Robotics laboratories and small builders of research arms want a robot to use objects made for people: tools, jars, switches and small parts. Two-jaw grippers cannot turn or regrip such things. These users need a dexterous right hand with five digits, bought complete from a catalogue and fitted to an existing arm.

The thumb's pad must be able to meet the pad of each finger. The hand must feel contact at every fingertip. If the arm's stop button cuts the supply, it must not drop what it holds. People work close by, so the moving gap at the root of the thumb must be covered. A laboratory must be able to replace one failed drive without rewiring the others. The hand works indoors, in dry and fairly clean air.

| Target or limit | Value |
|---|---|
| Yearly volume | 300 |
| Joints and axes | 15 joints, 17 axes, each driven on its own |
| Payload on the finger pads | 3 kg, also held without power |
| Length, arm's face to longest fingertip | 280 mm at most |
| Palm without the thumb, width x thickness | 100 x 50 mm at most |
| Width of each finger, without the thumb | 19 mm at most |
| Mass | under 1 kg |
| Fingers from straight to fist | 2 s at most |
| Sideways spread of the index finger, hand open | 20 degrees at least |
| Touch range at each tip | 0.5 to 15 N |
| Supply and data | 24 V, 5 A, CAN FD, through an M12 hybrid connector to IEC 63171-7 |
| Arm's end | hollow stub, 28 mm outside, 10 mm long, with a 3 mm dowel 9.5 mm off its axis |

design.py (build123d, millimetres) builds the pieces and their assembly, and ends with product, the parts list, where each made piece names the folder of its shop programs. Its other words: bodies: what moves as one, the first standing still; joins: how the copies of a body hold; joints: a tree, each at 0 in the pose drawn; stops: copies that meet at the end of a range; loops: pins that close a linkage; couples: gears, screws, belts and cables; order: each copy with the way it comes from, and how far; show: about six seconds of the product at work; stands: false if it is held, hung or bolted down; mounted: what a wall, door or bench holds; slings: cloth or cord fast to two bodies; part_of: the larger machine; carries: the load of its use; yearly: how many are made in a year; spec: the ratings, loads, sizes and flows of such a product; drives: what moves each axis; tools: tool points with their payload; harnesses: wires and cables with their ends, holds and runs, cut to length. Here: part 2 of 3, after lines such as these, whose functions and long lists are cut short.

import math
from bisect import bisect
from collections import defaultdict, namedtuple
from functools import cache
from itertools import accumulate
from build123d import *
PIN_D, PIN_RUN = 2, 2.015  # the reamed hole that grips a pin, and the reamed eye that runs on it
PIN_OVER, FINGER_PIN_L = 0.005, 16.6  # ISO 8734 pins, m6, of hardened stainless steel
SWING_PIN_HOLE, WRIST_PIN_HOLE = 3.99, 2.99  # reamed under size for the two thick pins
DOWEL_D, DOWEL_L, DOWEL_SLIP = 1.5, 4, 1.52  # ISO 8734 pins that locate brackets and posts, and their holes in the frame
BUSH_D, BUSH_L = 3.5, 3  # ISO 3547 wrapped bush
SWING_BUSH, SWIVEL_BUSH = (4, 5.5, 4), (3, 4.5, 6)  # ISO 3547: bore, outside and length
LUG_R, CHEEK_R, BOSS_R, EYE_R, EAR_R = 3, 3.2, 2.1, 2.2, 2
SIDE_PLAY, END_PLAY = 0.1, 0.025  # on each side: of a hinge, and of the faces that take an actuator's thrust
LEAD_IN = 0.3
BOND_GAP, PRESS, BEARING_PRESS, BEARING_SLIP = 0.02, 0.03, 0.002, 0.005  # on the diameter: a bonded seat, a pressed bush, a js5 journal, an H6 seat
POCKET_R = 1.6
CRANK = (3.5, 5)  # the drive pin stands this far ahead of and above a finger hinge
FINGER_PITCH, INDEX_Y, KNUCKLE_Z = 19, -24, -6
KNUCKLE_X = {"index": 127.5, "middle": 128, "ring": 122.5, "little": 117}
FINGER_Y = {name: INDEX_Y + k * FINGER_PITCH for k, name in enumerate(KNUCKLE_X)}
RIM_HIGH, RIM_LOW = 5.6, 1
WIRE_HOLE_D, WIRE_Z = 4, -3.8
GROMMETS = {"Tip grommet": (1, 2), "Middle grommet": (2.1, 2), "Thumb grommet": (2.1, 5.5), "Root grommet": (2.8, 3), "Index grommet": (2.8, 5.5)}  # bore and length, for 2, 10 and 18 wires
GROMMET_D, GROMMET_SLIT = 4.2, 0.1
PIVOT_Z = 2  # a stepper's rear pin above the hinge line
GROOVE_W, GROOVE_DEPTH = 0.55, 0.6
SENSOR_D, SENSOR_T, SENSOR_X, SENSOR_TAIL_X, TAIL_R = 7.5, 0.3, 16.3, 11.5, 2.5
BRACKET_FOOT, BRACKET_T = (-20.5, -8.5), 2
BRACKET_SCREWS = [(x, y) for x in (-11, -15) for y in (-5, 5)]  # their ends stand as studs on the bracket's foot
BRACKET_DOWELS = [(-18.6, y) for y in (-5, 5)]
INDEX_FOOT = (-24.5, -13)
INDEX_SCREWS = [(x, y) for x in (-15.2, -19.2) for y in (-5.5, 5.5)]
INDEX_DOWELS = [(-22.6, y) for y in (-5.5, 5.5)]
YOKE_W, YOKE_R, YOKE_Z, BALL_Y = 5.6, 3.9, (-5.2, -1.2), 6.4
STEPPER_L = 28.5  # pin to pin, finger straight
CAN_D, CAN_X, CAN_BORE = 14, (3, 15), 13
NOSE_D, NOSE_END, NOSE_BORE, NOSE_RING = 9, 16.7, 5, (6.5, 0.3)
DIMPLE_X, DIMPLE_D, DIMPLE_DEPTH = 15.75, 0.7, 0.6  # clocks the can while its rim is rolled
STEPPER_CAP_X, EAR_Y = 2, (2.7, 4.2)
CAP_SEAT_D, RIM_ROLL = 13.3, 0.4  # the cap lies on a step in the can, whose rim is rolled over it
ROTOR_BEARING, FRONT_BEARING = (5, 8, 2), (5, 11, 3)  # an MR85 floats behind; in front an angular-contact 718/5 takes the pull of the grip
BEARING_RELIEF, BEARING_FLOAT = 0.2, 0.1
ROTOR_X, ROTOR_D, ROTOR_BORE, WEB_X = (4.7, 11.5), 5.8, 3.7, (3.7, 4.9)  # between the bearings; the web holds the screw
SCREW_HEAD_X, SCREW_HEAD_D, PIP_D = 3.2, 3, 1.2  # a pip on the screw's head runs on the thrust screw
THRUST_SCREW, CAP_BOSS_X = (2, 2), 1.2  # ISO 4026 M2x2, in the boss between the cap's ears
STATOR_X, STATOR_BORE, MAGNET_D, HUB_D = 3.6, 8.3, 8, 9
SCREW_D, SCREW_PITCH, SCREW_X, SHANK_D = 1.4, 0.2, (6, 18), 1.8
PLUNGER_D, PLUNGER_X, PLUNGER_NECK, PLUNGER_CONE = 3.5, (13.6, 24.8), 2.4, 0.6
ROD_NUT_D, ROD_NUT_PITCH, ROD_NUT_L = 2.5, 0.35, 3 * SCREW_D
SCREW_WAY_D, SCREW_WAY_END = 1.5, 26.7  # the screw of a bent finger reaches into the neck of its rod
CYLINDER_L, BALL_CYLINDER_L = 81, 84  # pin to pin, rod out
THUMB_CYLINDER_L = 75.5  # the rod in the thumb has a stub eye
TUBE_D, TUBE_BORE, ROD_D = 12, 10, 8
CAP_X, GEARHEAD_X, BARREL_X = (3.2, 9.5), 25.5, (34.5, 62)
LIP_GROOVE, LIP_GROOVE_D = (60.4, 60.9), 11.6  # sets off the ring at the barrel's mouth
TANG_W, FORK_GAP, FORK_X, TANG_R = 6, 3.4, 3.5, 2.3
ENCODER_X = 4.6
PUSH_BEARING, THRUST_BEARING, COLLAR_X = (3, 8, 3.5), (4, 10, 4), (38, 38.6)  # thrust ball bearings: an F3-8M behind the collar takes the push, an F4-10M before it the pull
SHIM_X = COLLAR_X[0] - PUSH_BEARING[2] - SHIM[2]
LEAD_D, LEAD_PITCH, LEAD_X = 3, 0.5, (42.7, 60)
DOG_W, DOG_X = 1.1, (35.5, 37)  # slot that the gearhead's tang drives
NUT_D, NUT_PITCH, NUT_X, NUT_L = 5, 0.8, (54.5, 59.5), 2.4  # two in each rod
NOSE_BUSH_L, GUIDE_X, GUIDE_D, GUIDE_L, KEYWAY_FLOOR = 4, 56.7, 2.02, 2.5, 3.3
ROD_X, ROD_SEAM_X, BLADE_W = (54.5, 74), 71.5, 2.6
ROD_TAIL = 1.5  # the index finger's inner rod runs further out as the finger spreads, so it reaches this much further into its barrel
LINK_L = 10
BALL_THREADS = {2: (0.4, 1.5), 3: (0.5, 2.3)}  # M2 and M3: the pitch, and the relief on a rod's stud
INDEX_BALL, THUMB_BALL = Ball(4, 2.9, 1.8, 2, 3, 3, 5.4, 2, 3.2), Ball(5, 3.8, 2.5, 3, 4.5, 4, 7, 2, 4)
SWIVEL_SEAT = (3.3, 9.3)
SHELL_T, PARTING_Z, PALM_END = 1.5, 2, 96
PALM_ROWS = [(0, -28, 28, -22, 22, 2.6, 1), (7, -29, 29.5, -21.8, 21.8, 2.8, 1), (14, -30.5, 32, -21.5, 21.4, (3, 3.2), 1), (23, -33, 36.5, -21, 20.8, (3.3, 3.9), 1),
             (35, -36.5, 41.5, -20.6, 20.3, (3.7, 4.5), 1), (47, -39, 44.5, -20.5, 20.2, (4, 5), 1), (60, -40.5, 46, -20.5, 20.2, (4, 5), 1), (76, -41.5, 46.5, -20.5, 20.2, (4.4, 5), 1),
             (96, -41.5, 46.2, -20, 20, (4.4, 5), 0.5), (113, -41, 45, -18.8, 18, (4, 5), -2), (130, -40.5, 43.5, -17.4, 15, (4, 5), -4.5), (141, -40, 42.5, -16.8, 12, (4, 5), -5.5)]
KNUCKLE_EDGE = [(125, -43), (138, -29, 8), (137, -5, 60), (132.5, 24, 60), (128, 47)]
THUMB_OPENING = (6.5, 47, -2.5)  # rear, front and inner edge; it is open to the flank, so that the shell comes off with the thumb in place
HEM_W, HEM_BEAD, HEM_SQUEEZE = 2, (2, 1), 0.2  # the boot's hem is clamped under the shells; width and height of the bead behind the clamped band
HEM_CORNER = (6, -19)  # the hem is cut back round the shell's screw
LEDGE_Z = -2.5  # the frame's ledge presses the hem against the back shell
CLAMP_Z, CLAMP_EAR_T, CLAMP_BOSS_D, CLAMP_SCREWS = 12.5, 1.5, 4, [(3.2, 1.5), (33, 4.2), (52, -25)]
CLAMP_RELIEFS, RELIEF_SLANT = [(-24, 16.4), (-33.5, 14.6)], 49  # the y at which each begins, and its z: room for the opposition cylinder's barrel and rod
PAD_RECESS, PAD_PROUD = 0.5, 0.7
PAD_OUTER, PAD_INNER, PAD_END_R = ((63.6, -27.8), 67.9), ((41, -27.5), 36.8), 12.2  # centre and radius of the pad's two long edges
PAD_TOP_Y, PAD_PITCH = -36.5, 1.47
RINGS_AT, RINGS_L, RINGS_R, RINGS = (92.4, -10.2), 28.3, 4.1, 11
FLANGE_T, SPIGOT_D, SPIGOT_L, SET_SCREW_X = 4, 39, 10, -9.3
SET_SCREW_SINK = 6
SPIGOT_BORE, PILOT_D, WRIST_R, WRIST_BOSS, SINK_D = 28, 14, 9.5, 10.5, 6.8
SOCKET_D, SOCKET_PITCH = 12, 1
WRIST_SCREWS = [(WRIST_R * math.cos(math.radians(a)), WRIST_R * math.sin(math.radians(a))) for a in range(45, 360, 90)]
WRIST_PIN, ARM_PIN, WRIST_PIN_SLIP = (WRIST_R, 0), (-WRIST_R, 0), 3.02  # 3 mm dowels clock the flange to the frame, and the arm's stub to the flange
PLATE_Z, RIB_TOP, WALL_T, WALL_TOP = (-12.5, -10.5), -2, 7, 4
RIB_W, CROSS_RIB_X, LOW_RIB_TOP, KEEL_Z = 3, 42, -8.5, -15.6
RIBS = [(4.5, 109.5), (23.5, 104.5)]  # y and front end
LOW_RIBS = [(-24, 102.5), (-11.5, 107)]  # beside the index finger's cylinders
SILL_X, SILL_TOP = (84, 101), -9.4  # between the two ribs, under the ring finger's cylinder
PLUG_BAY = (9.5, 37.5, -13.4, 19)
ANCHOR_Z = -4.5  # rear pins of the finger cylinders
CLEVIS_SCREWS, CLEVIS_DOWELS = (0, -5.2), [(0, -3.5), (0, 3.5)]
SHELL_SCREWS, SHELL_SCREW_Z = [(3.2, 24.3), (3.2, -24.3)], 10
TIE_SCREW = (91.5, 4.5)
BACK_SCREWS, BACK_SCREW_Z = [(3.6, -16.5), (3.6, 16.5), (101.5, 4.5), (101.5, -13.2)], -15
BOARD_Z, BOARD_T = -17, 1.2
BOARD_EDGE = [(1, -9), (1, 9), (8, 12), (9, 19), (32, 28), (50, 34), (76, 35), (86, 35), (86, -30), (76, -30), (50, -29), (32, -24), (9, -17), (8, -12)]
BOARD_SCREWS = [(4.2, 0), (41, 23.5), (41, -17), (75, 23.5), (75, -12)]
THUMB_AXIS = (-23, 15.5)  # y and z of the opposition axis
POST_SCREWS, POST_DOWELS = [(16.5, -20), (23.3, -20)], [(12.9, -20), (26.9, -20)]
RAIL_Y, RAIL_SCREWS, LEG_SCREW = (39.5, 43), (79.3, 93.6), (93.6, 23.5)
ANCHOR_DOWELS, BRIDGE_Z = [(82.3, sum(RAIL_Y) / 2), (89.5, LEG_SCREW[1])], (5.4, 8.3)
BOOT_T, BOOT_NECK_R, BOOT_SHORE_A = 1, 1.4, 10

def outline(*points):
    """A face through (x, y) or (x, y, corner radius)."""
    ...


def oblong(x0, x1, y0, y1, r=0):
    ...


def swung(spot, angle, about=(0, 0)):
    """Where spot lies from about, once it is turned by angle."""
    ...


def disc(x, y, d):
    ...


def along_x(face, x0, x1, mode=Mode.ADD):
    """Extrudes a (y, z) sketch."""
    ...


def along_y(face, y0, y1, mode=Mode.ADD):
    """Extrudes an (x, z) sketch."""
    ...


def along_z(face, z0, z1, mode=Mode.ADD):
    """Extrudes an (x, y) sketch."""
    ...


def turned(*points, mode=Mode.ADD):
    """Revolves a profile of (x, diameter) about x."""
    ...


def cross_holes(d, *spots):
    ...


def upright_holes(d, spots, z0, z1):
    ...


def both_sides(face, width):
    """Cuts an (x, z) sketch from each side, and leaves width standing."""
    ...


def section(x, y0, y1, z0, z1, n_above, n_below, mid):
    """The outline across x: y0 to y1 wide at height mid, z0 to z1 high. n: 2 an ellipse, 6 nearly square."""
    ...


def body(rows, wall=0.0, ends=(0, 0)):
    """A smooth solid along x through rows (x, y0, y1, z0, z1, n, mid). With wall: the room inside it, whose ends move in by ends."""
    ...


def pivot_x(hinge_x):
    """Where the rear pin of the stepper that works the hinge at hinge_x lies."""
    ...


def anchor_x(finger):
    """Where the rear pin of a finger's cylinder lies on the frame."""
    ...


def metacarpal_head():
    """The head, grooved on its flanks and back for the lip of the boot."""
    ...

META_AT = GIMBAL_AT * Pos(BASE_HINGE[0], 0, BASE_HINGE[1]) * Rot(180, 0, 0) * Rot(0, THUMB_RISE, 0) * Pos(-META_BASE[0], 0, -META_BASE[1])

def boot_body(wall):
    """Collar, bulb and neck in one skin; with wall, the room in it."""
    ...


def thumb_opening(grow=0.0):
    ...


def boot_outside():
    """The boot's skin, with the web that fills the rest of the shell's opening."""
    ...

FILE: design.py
@cache
def boot_rooms():
    """What the boot closes round: the palm, less the seat of its hem; its own hollow, less the foot that lies on the palm shell and on the back shell's rim; the metacarpal's head."""
    with BuildPart() as band:
        along_z(thumb_opening(HEM_W), LEDGE_Z, 30)
        along_z(oblong(-5, WALL_T + 0.5, -60, HEM_CORNER[1] + 1), -10, 30)
        add(palm_skin(SHELL_T + BOOT_T), mode=Mode.INTERSECT)
    with BuildPart() as seat:
        along_z(thumb_opening(HEM_W + HEM_BEAD[0]), LEDGE_Z - HEM_BEAD[0], 30)
        along_z(oblong(-5, HEM_CORNER[0], -60, HEM_CORNER[1]), -10, 30, Mode.SUBTRACT)
        along_z(oblong(CROSS_RIB_X + 1, 60, -60, 0), -10, 0, Mode.SUBTRACT)
        add(palm_skin(SHELL_T), mode=Mode.INTERSECT)
        along_z(thumb_opening(), PARTING_Z, 30)
        add(palm_skin(SHELL_T + BOOT_T + HEM_BEAD[1]), mode=Mode.SUBTRACT)
        add(band.part, mode=Mode.SUBTRACT)
    with BuildPart() as foot:
        add(palm_skin(-BOOT_T))
        along_z(thumb_opening(-BOOT_T), PARTING_Z + BOOT_T, 30, Mode.SUBTRACT)
    return palm_skin() - seat.part, boot_body(BOOT_T) - foot.part, metacarpal_head().moved(META_AT)


def make_boot():
    outside, rooms = boot_outside(), boot_rooms()
    with BuildPart() as part:
        add(outside)
        for room in rooms:
            add(room, mode=Mode.SUBTRACT)
    return part.part


def make_hem_clamp():
    """Screwed into the palm shell. It squeezes the boot's hem along the rear, inner and front edge of the opening, and the hem's bead hooks behind it."""
    middle, start = Vector(sum(THUMB_OPENING[:2]) / 2, THUMB_AXIS[0]), THUMB_OPENING[1] - 8
    with BuildPart() as part:
        along_z(thumb_opening(HEM_W), CLAMP_Z, 30)
        for x, y in CLAMP_SCREWS:
            turn = math.degrees(math.atan2(middle.Y - y, middle.X - x))
            along_z(oblong(-CLAMP_BOSS_D / 2, 14, -CLAMP_BOSS_D / 2, CLAMP_BOSS_D / 2, 1.9).moved(Pos(x, y) * Rot(0, 0, turn)), CLAMP_Z, CLAMP_Z + CLAMP_EAR_T)
        roots = [edge for edge in part.edges().filter_by(Axis.Z) if edge.length < 2 * CLAMP_EAR_T and thumb_opening(HEM_W).outer_wire().distance_to(tuple(edge.center())[:2]) < 0.01]
        fillet(roots, POCKET_R)
        along_z(thumb_opening(-BOOT_T), 0, 30, Mode.SUBTRACT)
        along_z(oblong(-5, middle.X, -60, HEM_CORNER[1]), 0, 30, Mode.SUBTRACT)
        along_z(oblong(0, 60, -60, CLAMP_SCREWS[-1][1] - 6), 0, 30, Mode.SUBTRACT)
        add(palm_skin(SHELL_T + BOOT_T - HEM_SQUEEZE), mode=Mode.INTERSECT)
        for y, z in CLAMP_RELIEFS:
            along_z(outline((start, y), swung((40, 0), RELIEF_SLANT, (start, y)), (start, 10)), 0, z, Mode.SUBTRACT)
        upright_holes(1.8, CLAMP_SCREWS, 0, 30)
    return part.part


# ======== Palm
@cache
def palm_skin(wall=0.0):
    return body(PALM_ROWS, wall, ends=(-1, -1) if wall else (0, 0))


def pad_lobe(inset, more=0.0):
    """The comma-shaped field of the palm pad, drawn in by inset."""
    (c1, r1), (c2, r2), end_r = PAD_OUTER, PAD_INNER, max(PAD_END_R - inset, 1.6 - (inset - 1) % PAD_PITCH % 1.4)
    c1, c2, r1, r2, end_r = Vector(c1), Vector(c2), r1 - inset - more, r2 + inset + more, end_r - more
    span = (c1 - c2).length
    along = ((r2 + end_r) ** 2 - (r1 - end_r) ** 2 + span ** 2) / (2 * span)
    u = (c1 - c2) / span
    centre = c2 + u * along + Vector(-u.Y, u.X) * math.sqrt((r2 + end_r) ** 2 - along ** 2)
    w1, w2, out = (centre - c1).normalized(), (centre - c2).normalized(), Vector(0.94, -0.34).normalized()
    tip_way = Vector(-(w1 + w2).Y, (w1 + w2).X).normalized()
    return Face(Wire([Edge.make_three_point_arc(c1 + out * r1, c1 + (out + w1).normalized() * r1, c1 + w1 * r1), Edge.make_three_point_arc(c1 + w1 * r1, centre + tip_way * end_r, c2 + w2 * r2),
                      Edge.make_three_point_arc(c2 + w2 * r2, c2 + (out + w2).normalized() * r2, c2 + out * r2), Edge.make_line(c2 + out * r2, c1 + out * r1)]))


def pad_outline(inset=0.0, end=PALM_END):
    return (pad_lobe(inset) & outline((0, 60), (0, -10), (73 + inset, -10), (81.5 + inset, PAD_TOP_Y + inset, 11 - inset), (end - inset, PAD_TOP_Y + inset), (end - inset, 60))).face()


def palm_pad_top(groove=GROOVE_W):
    """All below the pad's grooved face, inside its outline."""
    stadium = lambda r: oblong(RINGS_AT[0] - r, RINGS_AT[0] + r, RINGS_AT[1] - RINGS_L / 2 - r, RINGS_AT[1] + RINGS_L / 2 + r, r)
    field, last = pad_outline(0.6), RINGS_R + RINGS * PAD_PITCH
    strips = [stadium(r + groove / 2) - stadium(r - groove / 2) for r in (RINGS_R + k * PAD_PITCH for k in range(RINGS))]
    strips += [pad_lobe(d, (GROOVE_W - groove) / 2) - pad_lobe(d + GROOVE_W, (groove - GROOVE_W) / 2) - stadium(last - GROOVE_W) for d in (1 + k * PAD_PITCH for k in range(14))]
    faces = [face for strip in strips for piece in strip.faces() if (inside := piece & field) for face in inside.faces() if face.area > 0.5]
    with BuildPart() as grooves:
        extrude([face.moved(Pos(0, 0, 8)) for face in faces], 20, dir=(0, 0, 1))
        add(palm_skin().moved(Pos(0, 0, PAD_PROUD - GROOVE_DEPTH)), mode=Mode.SUBTRACT)
    with BuildPart() as part:
        along_z(pad_outline(), 6, 30)
        add(palm_skin().moved(Pos(0, 0, PAD_PROUD)), mode=Mode.INTERSECT)
        add(grooves.part, mode=Mode.SUBTRACT)
    return part.part


def make_palm_pad():
    with BuildPart() as part:
        add(palm_pad_top())
        add(palm_skin().moved(Pos(0, 0, -PAD_RECESS)), mode=Mode.SUBTRACT)
    return part.part


def make_palm_shell():
    with BuildPart() as room:
        add(palm_skin(SHELL_T))
        for x, y in SHELL_SCREWS:
            along_z(oblong(-5, x + 2.6, *sorted((y * 0.89, y * 1.5)), 2.5), WALL_TOP, 30, Mode.SUBTRACT)
        along_z(disc(*TIE_SCREW, 6), WALL_TOP, 30, Mode.SUBTRACT)
        for x, y in CLAMP_SCREWS:
            r = CLAMP_BOSS_D / 2
            along_z(disc(x, y, CLAMP_BOSS_D) if y > 0 else oblong(x - r, x + r, 2 * y, y + r, r - 0.1), CLAMP_Z + CLAMP_EAR_T, 30, Mode.SUBTRACT)
    with BuildPart() as recess:
        along_z(pad_outline(end=PALM_END + 2), 6, 30)
        add(palm_skin().moved(Pos(0, 0, -PAD_RECESS)), mode=Mode.SUBTRACT)
    with BuildPart() as part:
        add(palm_skin())
        along_z(oblong(-5, PALM_END, -60, 60), PARTING_Z, 30, Mode.INTERSECT)
        add(room.part, mode=Mode.SUBTRACT)
        add(recess.part, mode=Mode.SUBTRACT)
        along_z(thumb_opening(), 0, 30, Mode.SUBTRACT)
        upright_holes(1.8, SHELL_SCREWS, WALL_TOP - 1, 30)
        upright_holes(3.4, SHELL_SCREWS, SHELL_SCREW_Z, 30)
        upright_holes(2.5, [TIE_SCREW], 0, WALL_TOP + 6)
        upright_holes(1.6, CLAMP_SCREWS, CLAMP_Z, CLAMP_Z + 5.2)
    return part.part


def make_back_shell():
    with BuildPart() as room:
        add(palm_skin(SHELL_T))
        for x, y in BACK_SCREWS:
            along_z(disc(x, y, 6.4) if x > WALL_T else oblong(-5, x + 3.2, *sorted((y * 0.8, y * 2)), 3), -30, PLATE_Z[0], Mode.SUBTRACT)
    with BuildPart() as part:
        add(palm_skin())
        along_y(outline((-5, -30), (145, -30), (145, -3.5), (PALM_END, PARTING_Z), (-5, PARTING_Z)), -60, 60, Mode.INTERSECT)
        add(room.part, mode=Mode.SUBTRACT)
        along_z(outline(*KNUCKLE_EDGE, (150, 47), (150, -43)), -30, 10, Mode.SUBTRACT)
        upright_holes(2.2, BACK_SCREWS, -30, PLATE_Z[0] + 1)
        upright_holes(4.2, BACK_SCREWS, -30, BACK_SCREW_Z)
    return part.part


PLAIN_FINGERS = ("middle", "ring", "little")
SWIVELS = [(anchor_x("index"), INDEX_Y + side * BALL_Y) for side in (-1, 1)]
FRAME_DOWELS = [*((KNUCKLE_X[f] + u, FINGER_Y[f] + v) for f in KNUCKLE_X for u, v in (INDEX_DOWELS if f == "index" else BRACKET_DOWELS)),
                *((anchor_x(f) + u, FINGER_Y[f] + v) for f in PLAIN_FINGERS for u, v in CLEVIS_DOWELS), *POST_DOWELS, *ANCHOR_DOWELS]


def ledge_y(x):
    """The face of the frame's ledge, which follows the flank of the back shell."""
    (x0, y0, *_), (x1, y1, *_) = next(pair for pair in zip(PALM_ROWS, PALM_ROWS[1:]) if x < pair[1][0])
    slope = (y1 - y0) / (x1 - x0)
    return y0 + slope * (x - x0) + (SHELL_T + BOOT_T - HEM_SQUEEZE) * math.hypot(1, slope)


def make_frame():
    """The plate that carries everything."""
    (low, top), front = PLATE_Z, {f: KNUCKLE_X[f] + (INDEX_FOOT if f == "index" else BRACKET_FOOT)[1] for f in KNUCKLE_X}
    steps = [(front["little"], 41.4, 1), (front["little"], 23.5, 2.1), (front["ring"], 23.5, 1), (front["ring"], 4.5, 2.1), (front["middle"], 4.5, 1), (front["middle"], -14.5, 1),
             (front["index"], -14.5, 2.1), (front["index"], -34, 2)]
    (_, bay_end, left, right), ((inner, inner_end), (outer, outer_end)), half, shelf = PLUG_BAY, RIBS, RIB_W / 2, SWIVELS[0][0] + 2.8
    plate = outline((0, -22), (0, 22), (11, 22, 7), (37, 37.8, 10), (72, RAIL_Y[1], 10), (PALM_END + 2, RAIL_Y[1]), *steps, (40, -34, 10), (WALL_T, -22))
    ledge = outline((bay_end, -27), (bay_end, -30.6, 2.1), (28, -27.6, 2), (24.5, -29.4, 2.1), (WALL_T, -24.2, POCKET_R), (WALL_T, -22), (0, -22), (0, -25.8), (WALL_T - 1, -25.8, 3),
                    *((x, ledge_y(x)) for x in (WALL_T + 2, *(row[0] for row in PALM_ROWS[2:5]), CROSS_RIB_X)), (CROSS_RIB_X, -27))
    with BuildPart() as part:
        along_z(plate, low, top)
        along_x(outline((-22, low), (22, low), (22, -1), (25.8, -1), (25.8, WALL_TOP), (-25.8, WALL_TOP), (-25.8, -1), (-22, -1)), 0, WALL_T)
        along_x(oblong(-WRIST_BOSS, WRIST_BOSS, 0, WRIST_BOSS), 0, WALL_T)
        along_x(disc(0, 0, PILOT_D), 0, WALL_T, Mode.SUBTRACT)
        along_x(disc(*WRIST_PIN, WRIST_PIN_HOLE), 0, 5, Mode.SUBTRACT)
        along_z(outline((0, right - 2.2), (WALL_T, right - 2.2), (WALL_T, right, 2.1), (bay_end, right, 10), (50, outer - half, 10), (outer_end, outer - half, 1), (outer_end, outer + half, 1),
                        (24, outer + half, 10), (13, right + RIB_W, 7), (0, right + RIB_W)), top, RIB_TOP)  # two ribs carry the fingers' load past the plug bay to the wrist
        along_z(outline((0, left + 2.2), (WALL_T, left + 2.2), (WALL_T, left, 2.1), (bay_end, left, 3.1), (bay_end, inner + half, 1), (inner_end, inner + half, 1), (inner_end, inner - half, 1),
                        (CROSS_RIB_X, inner - half, 2.1), (CROSS_RIB_X, -32, 1), (bay_end, -32, 1), (bay_end, left - RIB_W, 2.1), (WALL_T, left - RIB_W, 2.1), (WALL_T, left - RIB_W - 2.2),
                        (0, left - RIB_W - 2.2)), top, RIB_TOP)
        prongs = [p for y, end in LOW_RIBS for p in ((shelf, y - 1.2, POCKET_R), (end, y - 1.2, 1), (end, y + 1.2, 1), (shelf, y + 1.2, POCKET_R))][:-1]
        edge = prongs[-1][1]
        along_z(outline((bay_end + 2, -32), (shelf, -33.5, 2.6), *prongs, (CROSS_RIB_X, edge, POCKET_R), (CROSS_RIB_X, edge + 2), (bay_end + 2, edge + 2)), top, LOW_RIB_TOP)
        along_z(ledge, LEDGE_Z, PARTING_Z)
        along_z((ledge & plate).faces().sort_by(Axis.X)[-1], top, LEDGE_Z)
        along_z(oblong(54, 104, -29.7 - RIB_W, -29.7, 1), KEEL_Z, low)  # keels beside the board
        along_z(oblong(46, 92, 35, 35 + RIB_W, 1), KEEL_Z, low)
        along_z(oblong(75, PALM_END, *RAIL_Y), top, RIB_TOP)
        along_z(oblong(*SILL_X, inner, outer), top, SILL_TOP)  # carries the anchor post's moment to the inner rib
        along_z(disc(*TIE_SCREW, 6), top, WALL_TOP)
        for x, y in SWIVELS:
            along_z(disc(x, y, 6.2), ANCHOR_Z - SWIVEL_SEAT[1], ANCHOR_Z - SWIVEL_SEAT[0])
        along_z(disc(*LEG_SCREW, 5.6), top, RIB_TOP)
        along_z(disc(*BACK_SCREWS[2], 3.8), top, RIB_TOP)
        along_z(disc(*BACK_SCREWS[3], 4.4), top, top + BRACKET_T)
        for x, y in BOARD_SCREWS:
            along_z(disc(x, y, 3.8), BOARD_Z + BOARD_T, low)
        along_z(oblong(*PLUG_BAY, 3.1), low, top, Mode.SUBTRACT)
        for finger in PLAIN_FINGERS:
            x, y = KNUCKLE_X[finger], FINGER_Y[finger]
            along_z(oblong(x - 25, x, y - 2.1, y + 2.1, 2.05), low, top, Mode.SUBTRACT)  # wire way under the bracket
            upright_holes(1.8, [(x + u, y + v) for u, v in BRACKET_SCREWS], low, top)
            upright_holes(2.2, [(anchor_x(finger) + u, y) for u in CLEVIS_SCREWS], low, top)
        upright_holes(1.8, [(KNUCKLE_X["index"] + u, INDEX_Y + v) for u, v in INDEX_SCREWS], low, top)
        upright_holes(SWIVEL_BUSH[1], SWIVELS, -20, 10)
        upright_holes(DOWEL_SLIP, FRAME_DOWELS, -20, 10)
        upright_holes(2.2, [LEG_SCREW], -20, 10)
        upright_holes(4, [LEG_SCREW], -20, top)
        upright_holes(2.7, [TIE_SCREW, *POST_SCREWS], -20, 10)
        upright_holes(2, BACK_SCREWS[2:] + [(x, sum(RAIL_Y) / 2) for x in RAIL_SCREWS], -20, 10)
        upright_holes(2, BACK_SCREWS[:2], -20, low + 5.5)
        upright_holes(1.6, SHELL_SCREWS, -20, 10)
        upright_holes(1.6, BOARD_SCREWS, -20, top)
        for y, z in WRIST_SCREWS:
            along_x(disc(y, z, 3), 0, WALL_T + 3, Mode.SUBTRACT)
    return part.part


def make_clevis():
    floor, half = PLATE_Z[1] - ANCHOR_Z, 5.2
    with BuildPart() as part:
        along_y(outline((-7.7, floor), (2.7, floor), (2.7, 2.5, 2.6), (-2.7, 2.5, 2.6), (-2.7, -2.6), (-7.7, -2.6)), -half, half)
        along_z(outline((-7.7, -2.5, 2.4), (-2.7, -2.5, 2.1), (-2.7, -half), (2.7, -half), (2.7, half), (-2.7, half), (-2.7, 2.5, 2.1), (-7.7, 2.5, 2.4)), -10, 10, Mode.INTERSECT)
        along_y(oblong(-10, 10, -2.6, 10), -TANG_W / 2 - SIDE_PLAY, TANG_W / 2 + SIDE_PLAY, Mode.SUBTRACT)
        cross_holes(PIN_D, (0, 0))
        upright_holes(2, [(x, 0) for x in CLEVIS_SCREWS], -10, 0)
        upright_holes(DOWEL_D, CLEVIS_DOWELS, floor, floor + 2.6)
    return part.part


def wrist_blank():
    end = -FLANGE_T - SPIGOT_L
    with BuildPart() as part:
        turned((-FLANGE_T, 0), (-FLANGE_T, SPIGOT_BORE), (end + 0.6, SPIGOT_BORE), (end, SPIGOT_BORE + 1.2), (end, SPIGOT_D - 1.2), (end + 0.6, SPIGOT_D), (-FLANGE_T, SPIGOT_D), (-FLANGE_T, 58), (0, 58),
               (0, PILOT_D - 0.03), (1.5, PILOT_D - 0.03), (2, PILOT_D - 1.03), (2, 0))
    return part.part


def make_wrist_adapter():
    x, y0, y1, z0, z1, n, mid = PALM_ROWS[0]
    with BuildPart() as part:
        add(wrist_blank())
        extrude(Face(section(5, y0, y1, z0, z1, n, n, mid)), 25, dir=(-1, 0, 0), mode=Mode.INTERSECT)
        along_x(disc(0, 0, SOCKET_D), -10, 5, Mode.SUBTRACT)  # M12 x 1 for the socket
        for y, z in WRIST_SCREWS:
            with Locations(Plane((-FLANGE_T, y, z), z_dir=(-1, 0, 0))):
                CounterSinkHole(1.7, SINK_D / 2, FLANGE_T + 1, 90)  # ISO 10642 M3
        for y, z in (WRIST_PIN, ARM_PIN):
            along_x(disc(y, z, WRIST_PIN_SLIP), -10, 5, Mode.SUBTRACT)
        cross_holes(5, (SET_SCREW_X, 0))
        upright_holes(5, [(SET_SCREW_X, 0)], -20, 20)
        with Locations(*(Pos(SET_SCREW_X, 0, 0) * Rot(90 * k, 0, 0) * Pos(0, 0, SPIGOT_D / 2) for k in range(4))):
            CounterSinkHole(2.5, SET_SCREW_SINK / 2, 2, 90)
    return part.part


def digit_nets(digit):
    """A digit's two plugs. Each has a stepper's phases, its Hall outputs and their fused supply; the second has the touch sensor too."""
    name = digit.upper()
    middle, end = ([f"{name}_{motor}_{lead}" for lead in ("A1", "A2", "B1", "B2", "HALL_A", "HALL_B")] + [f"{name}_DIGIT_VCC", "GND"] for motor in ("MID", "END"))
    return middle, end + [f"{name}_DIGIT_VCC", f"{name}_TOUCH"]


def cylinder_nets(name):
    """A cylinder's plug: its motor, then its encoder."""
    name = name.upper().replace(" ", "_")
    return [f"{name}_M1", f"{name}_M2", f"{name}_VCC", "GND", f"{name}_ENC_A", f"{name}_ENC_B"]


def make_main_board():
    with BuildPart() as part:
        along_z(outline(*BOARD_EDGE), 0, BOARD_T)
        upright_holes(1.8, BOARD_SCREWS, 0, BOARD_T)
    return part.part


# ======== Stepper actuator
def stepper_can(roll):
    """roll: how far the rim is drawn in over the cap."""
    (x0, x1), seat, shoulder = CAN_X, FRONT_BEARING[1] + BEARING_SLIP, ROTOR_X[1] + FRONT_BEARING[2]
    rim = dict.fromkeys([(STEPPER_CAP_X + roll, CAP_SEAT_D), (STEPPER_CAP_X, CAP_SEAT_D - roll), (STEPPER_CAP_X, CAN_D - roll), (STEPPER_CAP_X + roll, CAN_D)])
    with BuildPart() as part:
        turned(*rim, (x1 - LEAD_IN, CAN_D), (x1, CAN_D - 2 * LEAD_IN), (x1, NOSE_D), (NOSE_END - LEAD_IN, NOSE_D), (NOSE_END, NOSE_D - 2 * LEAD_IN), (NOSE_END, NOSE_BORE),
               (shoulder + BEARING_RELIEF, NOSE_BORE), (shoulder + BEARING_RELIEF, 8), (shoulder, 8), (shoulder, seat), (ROTOR_X[1] + LEAD_IN, seat), (ROTOR_X[1], seat + 2 * LEAD_IN),
               (ROTOR_X[1], CAN_BORE), (x0, CAN_BORE), (x0, CAP_SEAT_D))
        upright_holes(DIMPLE_D, [(DIMPLE_X, 0)], NOSE_D / 2 - DIMPLE_DEPTH, NOSE_D)
    return part.part


def make_stepper_can():
    return stepper_can(RIM_ROLL)

def make_rod_bush():
    """Guides the rod; its flange is the ring on the actuator's nose."""
    x0, outside, (flange, high) = ROTOR_X[1] + FRONT_BEARING[2] + BEARING_RELIEF, NOSE_BORE + PRESS, NOSE_RING
    with BuildPart() as part:
        turned((x0, PLUNGER_D), (x0, outside - LEAD_IN), (x0 + LEAD_IN, outside), (NOSE_END, outside), (NOSE_END, flange), (NOSE_END + high, flange), (NOSE_END + high, PLUNGER_D))
    return part.part


def stepper_cap_blank():
    seat, face, plug, shoulder = ROTOR_BEARING[1] + BEARING_SLIP, ROTOR_X[0], CAN_BORE - BOND_GAP, CAN_X[0]
    floor, relief, rim = face - ROTOR_BEARING[2] - BEARING_FLOAT, face - ROTOR_BEARING[2] - BEARING_RELIEF, CAP_SEAT_D
    with BuildPart() as part:
        turned((-EAR_R, 0), (-EAR_R, 10), (STEPPER_CAP_X, 10), (STEPPER_CAP_X, rim - RIM_ROLL), (STEPPER_CAP_X + RIM_ROLL, rim), (shoulder, rim), (shoulder, plug), (STATOR_X - 0.3, plug),
               (STATOR_X - 0.1, plug - 0.4), (STATOR_X - 0.1, HUB_D), (face, HUB_D), (face, seat + LEAD_IN), (face - LEAD_IN, seat), (floor, seat), (floor, 6.5), (relief, 6.5), (relief, 0))
    return part.part


def make_stepper_cap():
    with BuildPart() as part:
        add(stepper_cap_blank())
        along_x(disc(0, 0, 20), -5, STEPPER_CAP_X, Mode.SUBTRACT)
        for side in (1, -1):
            along_y(outline((-EAR_R, -EAR_R, EAR_R - 0.1), (STEPPER_CAP_X, -EAR_R), (STEPPER_CAP_X, EAR_R), (-EAR_R, EAR_R, EAR_R - 0.1)), *sorted(side * y for y in EAR_Y))
        along_y(oblong(CAP_BOSS_X, STEPPER_CAP_X, -EAR_R, EAR_R), -EAR_Y[0], EAR_Y[0])
        along_x(disc(0, 0, THRUST_SCREW[0]), CAP_BOSS_X, ROTOR_X[0], Mode.SUBTRACT)
        cross_holes(PIN_RUN, (0, 0))
        along_x(oblong(-1.9, 1.9, -10, -HUB_D / 2 - 0.05, 1.05), 0, 10, Mode.SUBTRACT)  # way out for the leads
    return part.part


def make_rotor_sleeve():
    journal, (x0, x1), (start, web) = ROTOR_BEARING[0] + BEARING_PRESS, ROTOR_X, WEB_X
    rear, end, recess = SCREW_HEAD_X, x1 + FRONT_BEARING[2], SCREW_HEAD_D + 0.2
    with BuildPart() as part:
        turned((start, SHANK_D), (start, recess), (rear, recess), (rear, journal - LEAD_IN), (rear + LEAD_IN, journal), (x0, journal), (x0, ROTOR_D), (x1, ROTOR_D), (x1, journal),
               (end - LEAD_IN, journal), (end, journal - LEAD_IN), (end, ROTOR_BORE), (web, ROTOR_BORE), (web, SHANK_D))
    return part.part


def make_rotor_screw(stock=0.0):
    """Hardened, and pressed into the sleeve's web from behind. A pull bears under its head and a push on the pip. stock: what is left on the shank for grinding."""
    (start, web), (x0, x1), shank, relief = WEB_X, SCREW_X, SHANK_D + 0.02 + 2 * stock, SCREW_D - 0.25
    with BuildPart() as part:
        turned((SCREW_HEAD_X, 0), (SCREW_HEAD_X, PIP_D), (SCREW_HEAD_X + 0.1, PIP_D), (SCREW_HEAD_X + 0.1, SCREW_HEAD_D), (start, SCREW_HEAD_D), (start, shank), (web, shank), (web, relief),
               (x0, relief), (x0, SCREW_D), (x1 - 0.2, SCREW_D), (x1, SCREW_D - 0.4), (x1, 0))
    return part.part


def make_rod_nut():
    with BuildPart() as part:
        turned((PLUNGER_X[0], SCREW_D), (PLUNGER_X[0], ROD_NUT_D), (PLUNGER_X[0] + ROD_NUT_L, ROD_NUT_D), (PLUNGER_X[0] + ROD_NUT_L, SCREW_D))
    return part.part


def screw_rod_blank():
    (x0, x1), end, d, bore = PLUNGER_X, STEPPER_L + EYE_R, PLUNGER_D - 0.04, ROD_NUT_D - ROD_NUT_PITCH
    neck, tapped = STEPPER_L - EYE_R - 0.3, x0 + ROD_NUT_L + 1
    with BuildPart() as part:
        turned((SCREW_WAY_END, 0), (SCREW_WAY_END, SCREW_WAY_D), (x1 - 0.5, SCREW_WAY_D), (x1 - 0.5, bore), (tapped, bore), (tapped, ROD_NUT_D), (x0, ROD_NUT_D), (x0, d - LEAD_IN), (x0 + LEAD_IN, d), (x1, d), (x1 + PLUNGER_CONE, PLUNGER_NECK),
               (neck, PLUNGER_NECK), (neck, 5.5), (end, 5.5), (end, 0))
    return part.part


def make_screw_rod():
    neck = STEPPER_L - EYE_R - 0.3
    with BuildPart() as part:
        add(screw_rod_blank())
        along_x(disc(0, 0, 10), neck, 40, Mode.SUBTRACT)
        along_y(outline((neck, -EYE_R), (STEPPER_L + EYE_R, -EYE_R, EYE_R - 0.1), (STEPPER_L + EYE_R, EYE_R, EYE_R - 0.1), (neck, EYE_R)), -BLADE_W / 2, BLADE_W / 2)
        along_x(disc(0, 0, SCREW_WAY_D), neck, SCREW_WAY_END, Mode.SUBTRACT)
        cross_holes(PIN_RUN, (STEPPER_L, 0))
    return part.part


# ======== Cylinder actuator
def cylinder_cap_blank():
    x0, x1 = CAP_X
    with BuildPart() as part:
        turned((-TANG_R, 0), (-TANG_R, TUBE_D), (x1 - 0.15, TUBE_D), (x1, TUBE_D - 0.3), (x1, TUBE_BORE + 2 * LEAD_IN), (x1 - LEAD_IN, TUBE_BORE), (ENCODER_X - 0.1, TUBE_BORE), (ENCODER_X - 0.1, 0))
    return part.part


def cylinder_cap(forked):
    x0 = FORK_X if forked else CAP_X[0]
    with BuildPart() as part:
        add(cylinder_cap_blank())
        along_y(outline((-TANG_R, -TANG_R, TANG_R - 0.1), (x0, -TANG_R), (x0, -10), (20, -10), (20, 10), (x0, 10), (x0, TANG_R), (-TANG_R, TANG_R, TANG_R - 0.1)), -10, 10, Mode.INTERSECT)
        if forked:
            along_y(oblong(-5, x0, -10, 10), -FORK_GAP / 2, FORK_GAP / 2, Mode.SUBTRACT)
        else:
            both_sides(oblong(-5, x0, -10, 10), TANG_W)
        cross_holes(PIN_D if forked else PIN_RUN, (0, 0))
        along_x(oblong(-1.2, 1.2, 2.6, 10, 1.15), 0, CAP_X[1] - 2.5, Mode.SUBTRACT)  # way out for the leads
    return part.part


def make_tang_cap():
    return cylinder_cap(False)


def make_fork_cap():
    return cylinder_cap(True)


def make_barrel():
    x0, x1, shoulder, clear = *BARREL_X, COLLAR_X[1] + THRUST_BEARING[2], ROD_D + 0.5
    groove = [(LIP_GROOVE[0], TUBE_D), *((x, LIP_GROOVE_D) for x in LIP_GROOVE), (LIP_GROOVE[1], TUBE_D)]
    with BuildPart() as part:
        turned((x0, TUBE_D - 0.3), (x0 + 0.15, TUBE_D), *groove, (x1 - 0.5, TUBE_D), (x1, TUBE_D - 0.6), (x1, TUBE_BORE + LEAD_IN), (x1 - LEAD_IN, TUBE_BORE), (x1 - NOSE_BUSH_L, TUBE_BORE),
               (x1 - NOSE_BUSH_L, clear), (shoulder, clear), (shoulder, TUBE_BORE), (x0 + LEAD_IN, TUBE_BORE), (x0, TUBE_BORE + 2 * LEAD_IN))
        upright_holes(PIN_D, [(GUIDE_X, 0)], -10, 0)
    return part.part


def make_nose_bush():
    x1, outside = BARREL_X[1], TUBE_BORE + PRESS
    x0 = x1 - NOSE_BUSH_L
    with BuildPart() as part:
        turned((x0, ROD_D), (x0, outside - 2 * LEAD_IN), (x0 + LEAD_IN, outside), (x1, outside), (x1, ROD_D + 2 * LEAD_IN), (x1 - LEAD_IN, ROD_D))
    return part.part


def make_guide_pin():
    with BuildPart() as part:
        turned((0, 0), (0, GUIDE_D), (GUIDE_L - 0.1, GUIDE_D), (GUIDE_L, GUIDE_D - 0.2), (GUIDE_L, 0))
    return part.part


def lead_screw_blank():
    (x0, x1), start, (back, front), journal, seat = LEAD_X, DOG_X[0], COLLAR_X, PUSH_BEARING[0] - BOND_GAP, THRUST_BEARING[0] - BOND_GAP
    with BuildPart() as part:
        turned((start, 0), (start, journal - LEAD_IN), (start + LEAD_IN, journal), (back, journal), (back, 7), (front, 7), (front, seat), (x0 - 1.5, seat),
               (x0 - 1.5, 2.3), (x0, 2.3), (x0, LEAD_D), (x1 - 0.4, LEAD_D), (x1, LEAD_D - 0.8), (x1, 0))
    return part.part


def make_lead_screw():
    with BuildPart() as part:
        add(lead_screw_blank())
        along_x(oblong(-DOG_W / 2, DOG_W / 2, -5, 5), *DOG_X, Mode.SUBTRACT)
    return part.part


def make_drive_nut():
    """Screwed into its rod."""
    x0, x1 = NUT_X[0], NUT_X[0] + NUT_L
    with BuildPart() as part:
        turned((x0, LEAD_D), (x0, NUT_D), (x1 - LEAD_IN, NUT_D), (x1, NUT_D - 2 * LEAD_IN), (x1, LEAD_D))
    return part.part


def rod_blank(eye=None, ball=INDEX_BALL, tail=0):
    """eye: where the rod's pin lies; without one it ends in the thread for ball's link. tail: what it has more at its inner end."""
    x0, x1, floor, d, bore, tapped = ROD_X[0] - tail, ROD_X[1], ROD_X[1] - 1.8, ROD_D - 0.05, NUT_D - NUT_PITCH, NUT_X[1] + 2 - tail
    stud, (_, relief) = ball.thread, BALL_THREADS[ball.thread]
    front = [(x1 - LEAD_IN, d), (x1, d - 2 * LEAD_IN)]
    front += [(x1, 5.6), (eye + TANG_R, 5.6), (eye + TANG_R, 0)] if eye else [(x1, relief), (x1 + 2, relief), (x1 + 2, stud), (x1 + 4.7, stud), (x1 + 5, stud - 0.6), (x1 + 5, 0)]
    with BuildPart() as part:
        turned((floor, 0), (floor, bore), (tapped, bore), (tapped, NUT_D), (x0, NUT_D), (x0, d - 2 * LEAD_IN), (x0 + LEAD_IN, d),
               (ROD_SEAM_X - 0.5, d), (ROD_SEAM_X - 0.5, d - 0.6), (ROD_SEAM_X + 0.5, d - 0.6), (ROD_SEAM_X + 0.5, d), *front)
    return part.part


def push_rod(eye=None, ball=INDEX_BALL, tail=0):
    with BuildPart() as part:
        add(rod_blank(eye, ball, tail))
        along_z(oblong(ROD_X[0] - 3, GUIDE_X + 13.2, -1.05, 1.05, 1.04), -10, -KEYWAY_FLOOR, Mode.SUBTRACT)
        if eye:
            end = eye + TANG_R
            along_x(disc(0, 0, 10), ROD_X[1], 90, Mode.SUBTRACT)
            along_y(outline((ROD_X[1], -TANG_R), (end, -TANG_R, TANG_R - 0.1), (end, TANG_R, TANG_R - 0.1), (ROD_X[1], TANG_R)), -BLADE_W / 2, BLADE_W / 2)
            cross_holes(PIN_RUN, (eye, 0))
    return part.part


def make_eye_rod():
    return push_rod(CYLINDER_L)


def make_thumb_rod():
    return push_rod(THUMB_CYLINDER_L)


def make_ball_rod():
    return push_rod()


def make_inner_ball_rod():
    return push_rod(tail=ROD_TAIL)


def make_opposition_rod():
    return push_rod(ball=THUMB_BALL)


def swivel_blank():
    (x0, x1), d = SWIVEL_SEAT, SWIVEL_BUSH[0]
    with BuildPart() as part:
        turned((-2.2, 0), (-2.2, 4.4), (-1.9, 5), (x0, 5), (x0, d), (x1 + 0.02, d), (x1 + 0.02, 2.3), (x1 + 0.66, 2.3), (x1 + 0.66, d), (x1 + 1.2, d), (x1 + 1.5, d - 0.6), (x1 + 1.5, 0))  # DIN 6799 groove
    return part.part


def make_swivel():
    with BuildPart() as part:
        add(swivel_blank())
        both_sides(oblong(-5, 2.7, -5, 5), FORK_GAP - 2 * END_PLAY)
        cross_holes(PIN_RUN, (0, 0))
    return part.part


# ======== Bought parts
def ring(bore, outside, x0, x1):
    with BuildPart() as part:
        turned((x0, bore), (x0, outside), (x1, outside), (x1, bore))
    return part.part


def bearing_ring(size, inner):
    bore, outside, width = size
    split = bore + 0.38 * (outside - bore)
    return ring(bore, split, 0, width) if inner else ring(split + 0.1, outside, 0, width)


def thrust_washer(size, turning):
    """The shaft washer with the balls, or the housing washer."""
    bore, outside, width = size
    return ring(bore, outside - 0.2, 0, width - 1.25) if turning else ring(bore + 0.2, outside, width - 1.2, width)


def make_stator():
    """Its rear end turns and Hall sensors lie round the cap's hub."""
    with BuildPart() as part:
        turned((STATOR_X, HUB_D + 0.2), (STATOR_X, CAN_BORE - 0.05), (ROTOR_X[1], CAN_BORE - 0.05), (ROTOR_X[1], STATOR_BORE), (ROTOR_X[0] + 0.1, STATOR_BORE), (ROTOR_X[0] + 0.1, HUB_D + 0.2))
    return part.part


def make_gearmotor():
    (x0, x1), spigot, seat = (CAP_X[1], BARREL_X[0]), TUBE_BORE - BOND_GAP, PUSH_BEARING[1] + BEARING_SLIP
    with BuildPart() as part:
        turned((ENCODER_X, 0), (ENCODER_X, 9), (x0 - 2.5, 9), (x0 - 2.5, spigot), (x0, spigot), (x0, TUBE_D), (GEARHEAD_X - 0.15, TUBE_D), (GEARHEAD_X, TUBE_D - 0.3), (GEARHEAD_X + 0.15, TUBE_D),
               (x1, TUBE_D), (x1, spigot), (DOG_X[0], spigot), (DOG_X[0], seat), (SHIM_X, seat), (SHIM_X, 3.04), (x1 - 5, 3.04), (x1 - 5, 0))
    return part.part


def make_gearmotor_shaft():
    with BuildPart() as part:
        along_x(disc(0, 0, 3), BARREL_X[0] - 4.95, DOG_X[1] - 0.05)
        both_sides(oblong(DOG_X[0] - 0.1, 40, -5, 5), DOG_W - 0.04)
    return part.part


def make_ball_stud(ball):
    collar, neck = ball.flats / 2 - 0.1, ball.neck / 2
    with BuildPart() as part:
        along_z(disc(0, 0, ball.thread), -ball.reach, 0)
        with BuildSketch():
            RegularPolygon(ball.flats / 2, 6, major_radius=False)
        extrude(amount=0.14 * ball.stand)
        revolve(outline((0, 0), (collar, 0), (collar, 0.14 * ball.stand), (neck, 0.38 * ball.stand), (neck, ball.stand), (0, ball.stand)).moved(Plane.XZ.location), Axis.Z)
        with Locations((0, 0, ball.stand)):
            Sphere(ball.d / 2)
    return part.part


def make_ball_link(ball):
    with BuildPart() as part:
        along_y(disc(0, 0, ball.eye), -ball.width / 2, ball.width / 2)
        turned((-LINK_L, ball.thread), (-LINK_L, ball.shank), (-4, ball.shank), (-2.4, 1.8), (-2.4, 0), (-4.5, 0), (-4.5, ball.thread))
        Sphere(ball.d / 2 + 0.01, rotation=(90, 0, 0), mode=Mode.SUBTRACT)
    return part.part


def make_sensor():
    """Its tail leaves the seat flat, and curves down in the open well."""
    centre = (SENSOR_TAIL_X - 0.2, RIM_HIGH - TAIL_R)
    with BuildPart() as part:
        with BuildSketch(Plane.XZ):
            with BuildLine():
                for t in (0, SENSOR_T):
                    bend = CenterArc(centre, TAIL_R + t, 90, 109)
                    Line((SENSOR_X, RIM_HIGH + t), bend @ 0)
                    Line(bend @ 1, (SENSOR_TAIL_X - t, -5))
                Line((SENSOR_X, RIM_HIGH), (SENSOR_X, RIM_HIGH + SENSOR_T))
                Line((SENSOR_TAIL_X, -5), (SENSOR_TAIL_X - SENSOR_T, -5))
            make_face()
        extrude(amount=1.5, both=True)
        along_z(disc(SENSOR_X, 0, SENSOR_D), RIM_HIGH, RIM_HIGH + SENSOR_T)
    return part.part


def make_socket():
    """M12 hybrid panel plug to IEC 63171-7, fitted from inside: two power contacts and a data pair."""
    with BuildPart() as part:
        turned((8, 0), (8, 13.4), (6, 13.4), (6, SOCKET_D), (-10, SOCKET_D), (-10, 9), (-2, 9), (-2, 0))
        for y, z, d in ((-2.2, 1.6, 1.5), (2.2, 1.6, 1.5), (-0.9, -2, 0.6), (0.9, -2, 0.6)):
            along_x(disc(y, z, d), -8, -2)
    return part.part


def make_bush(bore, outside, length):
    with BuildPart() as part:
        along_y(disc(0, 0, outside), -length / 2, length / 2)
        cross_holes(bore + PIN_RUN - PIN_D, (0, 0))  # burnished after it is pressed in
    return part.part


def make_grommet(kind):
    bore, length = GROMMETS[kind]
    with BuildPart() as part:
        add(ring(bore, GROMMET_D, 0, length))
        along_x(oblong(0, GROMMET_D, -GROMMET_SLIT / 2, GROMMET_SLIT / 2), 0, length, Mode.SUBTRACT)
    return part.part


def make_dowel(d, length):
    with BuildPart() as part:
        along_z(disc(0, 0, d + PIN_OVER), 0, length)
        chamfer(part.edges().filter_by(GeomType.CIRCLE), 0.2)
    return part.part


def make_screw(d, length, headless=False):
    head, key = (0, {2: 0.9, 5: 2.5}[d]) if headless else {1.6: (3, 1.5), 2: (3.8, 1.5), 2.5: (4.5, 2), 3: (5.5, 2.5)}[d]
    top = 0 if headless else d
    with BuildPart() as part:
        along_z(disc(0, 0, d), -length, 0)
        if not headless:
            along_z(disc(0, 0, head), 0, top)
        rims = part.edges().filter_by(GeomType.CIRCLE).sort_by(Axis.Z)
        chamfer([rims[0], rims[-1]], 0.1 * d)
        with BuildSketch(Plane.XY.offset(top)):
            RegularPolygon(key / 2, 6, major_radius=False)
        extrude(amount=-min((0.4 if headless else 0.55) * d, 1.6), mode=Mode.SUBTRACT)
    return part.part


def make_sunk_screw():
    """ISO 10642 M3x10."""
    with BuildPart() as part:
        revolve(outline((0, 0), (3.36, 0), (1.5, -1.86), (1.5, -9.7), (1.2, -10), (0, -10)).moved(Plane.XZ.location), Axis.Z)
        with BuildSketch():
            RegularPolygon(1, 6, major_radius=False)
        extrude(amount=-1.3, mode=Mode.SUBTRACT)
    return part.part


def make_clip():
    with BuildPart() as part:
        along_z(disc(0, 0, 6), 0, 0.6)
        upright_holes(2.3, [(0, 0)], 0, 0.6)
        along_z(oblong(0, 4, -0.97, 0.97), 0, 0.6, Mode.SUBTRACT)
    return part.part


# ======== The hand put together
# Drives:
#   stepper, commutated by its two Hall sensors, so that it cannot lose steps: 3.3 mN m at 0.1 A (1.6 W, only while it moves), and 6.4 for a second at 0.2 A.
#   Its M1.4 x 0.2 screw is hardened and polished, and runs in bronze with MoS2 grease (friction 0.07): 40 and 77 N, or 4.6 and 9 MPa on the nut's 21 turns.
#   The lever is 4.6 straight, 6.1 at 45 degrees and 3.9 at 90: 0.18 and 0.35 N m on a straight finger, or 3.5 and 6.8 N at its pad
#   gear motor, 25 mN m (40 at the current limit) on M3 x 0.5 (friction 0.1): 106 and 170 N. Each is rated at its shortest lever: 4.3 at a knuckle, 4.6 for each of the index finger's pair
#   and 7.8 at the thumb's base. Opposition is geared lower: 44 and 70 mN m, 186 and 297 N on a lever of 3.8. The index finger's two motors work both of its axes together.
# Both threads lock themselves (lead angles 2.9 and 3.4 degrees, friction angles 4.6 and 6.6), so a grip holds with the motors off.
# A knuckle squeezes and lifts through the locked steppers with up to 7.9 N at the pad of a straight finger.
# 7.5 N there pull 85 N through a stepper's angular-contact bearing and 160 N through a cylinder's F4-10M (C0 650 N); on the thumb they push 155 N through the F3-8M (C0 590 N).
# The index finger's pair, at its limit, pulls 190 N through the angular-contact bearing, which takes about 700 along its axis; the nut then bears 22 MPa and the screw's core 185.
# A knock on the back of a finger goes from the rotor screw's pip straight into the thrust screw, past both ball bearings.
# Play is set as the actuators are built:
#   a cylinder's stack is measured, and its shim chosen for 0 to 0.01 of end play, before it is welded; a stepper's thrust screw is run in to a light drag after the can is rolled
#   a stepper's long nut is lapped to its screw; a cylinder's rod has two nuts, whose outer thread is coarser than their inner one: the second is turned until both bear on opposite flanks of a gauge screw
#   eyes and bushes have 0.01 on their pins, and the controller comes to each position from the open side
# Each axis finds its zero on the stop that is listed for it, with at most half the current that backs it off; Hall sensors and encoders count from there
# A stepper's can is rolled shut over its cap. A cylinder's two ring seams are pulsed laser welds, 0.3 deep; its cap is welded last, in a fixture that holds both eyes parallel.
# All screws, the rods' nuts, ball studs and ball links go in with threadlocker, and all pressed pins with retaining compound. The eyes are greased.
HAND = Plane((0, 0, max(row[2] for row in PALM_ROWS)), (-1, 0, 0), (0, -1, 0)).location
places, bodies = defaultdict(list), defaultdict(list, palm=[])
joins, joints, loops, couples, drives, stops, tools = [], [], [], [], [], [], []
PAYLOAD_KG = 3  # all of it on the five pads
BALL_RODS = {"index outer": "Ball rod", "index inner": "Inner ball rod", "opposition": "Opposition rod"}
X, Y, Z = Vector(1, 0, 0), Vector(0, 1, 0), Vector(0, 0, 1)


def point(frame, *at):
    return [round(v, 4) for v in (frame * Pos(*at)).position]


def way(frame, direction):
    return [round(v, 6) for v in (frame * Pos(direction)).position - frame.position]


def put(piece, frame, on, *held):
    """Places a copy on a body, joins it to (copy, how) pairs, and gives its name."""
    places[piece].append(frame)
    name = f"{piece}-{len(places[piece])}"
    bodies[on].append(name)
    joins.extend([name, other, how] for other, how in held)
    return name


def step(names, frame=None, direction=None, travel=25):
    names = [names] if isinstance(names, str) else list(names)
    return {"put": names} if frame is None else {"put": names, "from": way(frame, direction), "travel": travel}


def joint(name, kind, on, moves, frame, axis, span=None):
    joints.append({"name": name, "type": kind, "on": on, "moves": moves, "at": point(frame, 0, 0, 0), "axis": way(frame, axis), **({"range": list(span)} if span else {})})


def pin(length, frame, on, holder, d=PIN_D):
    """A dowel along the frame's y, pressed into holder."""
    return put(f"Pin {d}x{length}", frame * Rot(90, 0, 0) * Pos(0, 0, -length / 2), on, (holder, "press"))


def dowels(frame, spots, z, holder):
    """The pins that stand out of a foot's sole at z, and locate it on the palm frame."""
    return step([pin(DOWEL_L, frame * Pos(x, y, z) * Rot(90, 0, 0), "palm", holder, DOWEL_D) for x, y in spots], frame, -Z, 8)


def press_bushes(frame, gap, on, holder):
    return [step(put("Bush", frame * Pos(0, side * (gap + BUSH_L) / 2, 0), on, (holder, "press")), frame, Y * side, 12) for side in (1, -1)]


def screws(size, spots, z, side):
    """Screws along the hand's z, with their heads on that side."""
    return step([put(f"Screw {size}", HAND * Pos(x, y, z) * Rot(90 - 90 * side, 0, 0), "palm") for x, y in spots], HAND, Z * side, 60)


def aimed(frame, rear, eye):
    """An actuator's frame between two pins (x, z) of a link's frame, and how far they are apart."""
    return frame * Pos(rear[0], 0, rear[1]) * Rot(0, -math.degrees(math.atan2(eye[1] - rear[1], eye[0] - rear[0])), 0), math.dist(rear, eye)


def bearing(kind, frame, case, rotor, shaft, join="press"):
    return [put(f"{kind} inner ring", frame, rotor, (shaft, join)), put(f"{kind} outer ring", frame, case)]


def stepper(axis, frame, length, parent, child):
    """Builds the stepper of an axis, from its rotor outward."""
    case, rotor, rod = f"{axis} motor", f"{axis} rotor", f"{axis} rod"
    sleeve = put("Rotor sleeve", frame, rotor)
    screw = put("Rotor screw", frame, rotor, (sleeve, "press"))
    magnet = put("Rotor magnet", frame, rotor, (sleeve, "glue"))
    rear = bearing("Rotor bearing", frame * Pos(ROTOR_X[0] - ROTOR_BEARING[2], 0, 0), case, rotor, sleeve)
    front = bearing("Front bearing", frame * Pos(ROTOR_X[1], 0, 0), case, rotor, sleeve)
    can = put("Stepper can", frame, case)
    stator = put("Stator", frame, case, (can, "glue"))
    cap = put("Stepper cap", frame, case, (can, "crimp"))
    thrust = put("Thrust screw", frame * Pos(SCREW_HEAD_X - THRUST_SCREW[1], 0, 0) * Rot(0, -90, 0), case, (cap, "glue"))
    bush = put("Rod bush", frame, case, (can, "press"))
    slid = frame * Pos(length - STEPPER_L, 0, 0)
    tube = put("Screw rod", slid, rod)
    nut = put("Rod nut", slid, rod, (tube, "glue"))
    joint(case, "hinge", parent, case, frame, -Y)
    joint(rod, "slide", case, rod, frame, X)
    joint(rotor, "hinge", case, rotor, frame, X)
    loops.append({"between": [rod, child], "at": point(frame, length, 0, 0), "axis": way(frame, Y)})
    couples.append({"follows": rotor, "drive": rod, "ratio": -360 / SCREW_PITCH, "between": [screw, nut]})
    drives.append({"joint": axis, "by": [stator, magnet], "rated": 0.18, "peak": 0.35, "speed": 90})
    return {"group": case, "steps": [
        {"group": rotor, "steps": [step(sleeve), step(screw, frame, -X), step(magnet, frame, X), step(front, frame, X), step(rear, frame, -X)]},
        {"group": rod, "steps": [step(tube), step(nut, frame, -X)]},
        step(can), step(bush, frame, X), step("@" + rotor, frame, -X), step(stator, frame, -X), step(cap, frame, -X), step(thrust, frame, -X, 10), step("@" + rod, frame, X)]}, stator


def cylinder(name, frame, length, parent, child, ball=None):
    """Builds a cylinder, set to length between its pins. ball: how far its ball link is turned about the rod."""
    case, rotor, rod = f"{name} cylinder", f"{name} screw", f"{name} rod"
    plain = ball is None
    kind, drawn = ("Thumb rod", THUMB_CYLINDER_L) if name == "thumb base" else ("Eye rod", CYLINDER_L) if plain else (BALL_RODS[name], BALL_CYLINDER_L)
    slid, tail = frame * Pos(length - drawn, 0, 0), ROD_TAIL if name == "index inner" else 0
    cap_at = frame * Rot(180 if name in ("opposition", "thumb base") else 0, 0, 0)  # their leads leave toward the wrist
    unit = "Opposition gearmotor" if name == "opposition" else "Gearmotor"
    screw, shaft = put("Lead screw", frame, rotor), put(f"{unit} shaft", frame, rotor)
    thrust = bearing("Thrust bearing", frame * Pos(COLLAR_X[1], 0, 0), case, rotor, screw, "glue")
    push = bearing("Push bearing", frame * Pos(COLLAR_X[0], 0, 0) * Rot(0, 0, 180), case, rotor, screw, "glue")
    shim = put("Shim", frame * Pos(SHIM_X, 0, 0), case)
    barrel = put("Barrel", frame, case)
    bush = put("Nose bush", frame, case, (barrel, "press"))
    guide = put("Guide pin", frame * Pos(GUIDE_X, 0, -KEYWAY_FLOOR - SIDE_PLAY - GUIDE_L) * Rot(0, -90, 0), case, (barrel, "press"))
    motor = put(unit, frame, case, (barrel, "weld"))
    cap = put("Tang cap" if plain else "Fork cap", cap_at, case, (motor, "weld"))
    leads[name] = motor, cap_at
    tube = put(kind, slid, rod)
    counter, nut = (put("Drive nut", slid * Pos(x - tail, 0, 0), rod, (tube, "glue")) for x in (NUT_X[1] - NUT_X[0] - NUT_L, 0))
    joint(case, "hinge", parent, case, frame, -Y)
    joint(rod, "slide", case, rod, frame, X)
    joint(rotor, "hinge", case, rotor, frame, X)
    loops.append({"between": [rod, child], "at": point(frame, length, 0, 0), "axis": way(frame, Y), **({} if plain else {"type": "ball"})})
    couples.extend({"follows": rotor, "drive": rod, "ratio": -360 / LEAD_PITCH, "between": [screw, each]} for each in (nut, counter))
    return {"group": case, "steps": [
        {"group": rotor, "steps": [step(screw), step(thrust, frame, X, 30), step(push, frame, -X)]},
        {"group": rod, "steps": [step(tube), step(counter, frame, -X), step(nut, frame, -X)]},
        {"group": f"{name} gear motor", "steps": [step([motor, shaft]), step(shim, frame, X, 10)]},
        step(barrel), step(bush, frame, X), step("@" + rotor, frame, -X, 35), step(f"@{name} gear motor", frame, -X), step("@" + rod, frame, X, 30), step(guide, frame, -Z, 10),
        step(cap, frame, -X)]}, motor, cap


def ball_cylinder(name, frame, length, swivel_at, child, stud_at, turn, ball="Ball"):
    """A forked cylinder on its swivel, with its ball link. Gives its group, the steps that finish it, and its motor."""
    group, motor, cap = cylinder(name, frame, length, f"{name} swivel", child, turn)
    swivel = put("Swivel", swivel_at, f"{name} swivel")
    clip_at = swivel_at * Pos(SWIVEL_SEAT[1] + 0.04, 0, 0) * Rot(0, 90, 0) * Rot(0, 0, 0 if turn else 180)
    clip = put("E-clip", clip_at, f"{name} swivel")
    joint(f"{name} swivel", "hinge", "palm", f"{name} swivel", swivel_at, X)
    joints.insert(-3, joints.pop())
    link = [put(f"{ball} link", frame * Pos(length, 0, 0) * Rot(turn, 0, 0), f"{name} rod"), put(f"{ball} stud", stud_at, child)]
    return group, [step(swivel, swivel_at, -X, 20), step(clip, clip_at, -X, 8)], link, step(pin(10, frame, f"{name} cylinder", cap), frame, -Y, 15), motor


def swivel_bush(swivel_at, holder):
    return step(put("Swivel bush", swivel_at * Pos(sum(SWIVEL_SEAT) / 2, 0, 0) * Rot(0, 0, 90), "palm", (holder, "press")), swivel_at, X, 12)


def fit_stepper(axis, frame, hinge_x, parent, child, holder, pin_l=FINGER_PIN_L, bend=0):
    """Pins a stepper into its bay."""
    eye = Vector(CRANK).rotate(Axis.Z, bend)
    at, length = aimed(frame, (pivot_x(hinge_x), PIVOT_Z), (hinge_x + eye.X, eye.Y))
    group, stator = stepper(axis, at, length, parent, child)
    leads[axis] = stator, at
    return [group, step("@" + group["group"], frame, Z), step(pin(pin_l, at, parent, holder), frame, Y)]


def hang(group, frame, on, holder, lengths=(FINGER_PIN_L, 16)):
    """Brings a link up to its hinge, and presses in its hinge pin and its drive pin."""
    return [step("@" + group, frame, X, 30), step([pin(lengths[0], frame, on, holder), pin(lengths[1], frame * Pos(CRANK[0], 0, CRANK[1]), on, holder)], frame, Y, 20)]


def grommet(kind, frame, bulkhead, on, holder):
    """The leads go through a link's open wire hole first. Then a slit silicone grommet is closed round them and pushed into the hole, which squeezes it onto them."""
    start = bulkhead - 0.2
    name = put(kind, frame * Pos(start, 0, WIRE_Z), on, (holder, "press"))
    grips[holder] = {"by": name, "at": point(frame, start + GROMMETS[kind][1] / 2, 0, WIRE_Z), "along": way(frame, X)}
    return step(name, frame, -X, 15)
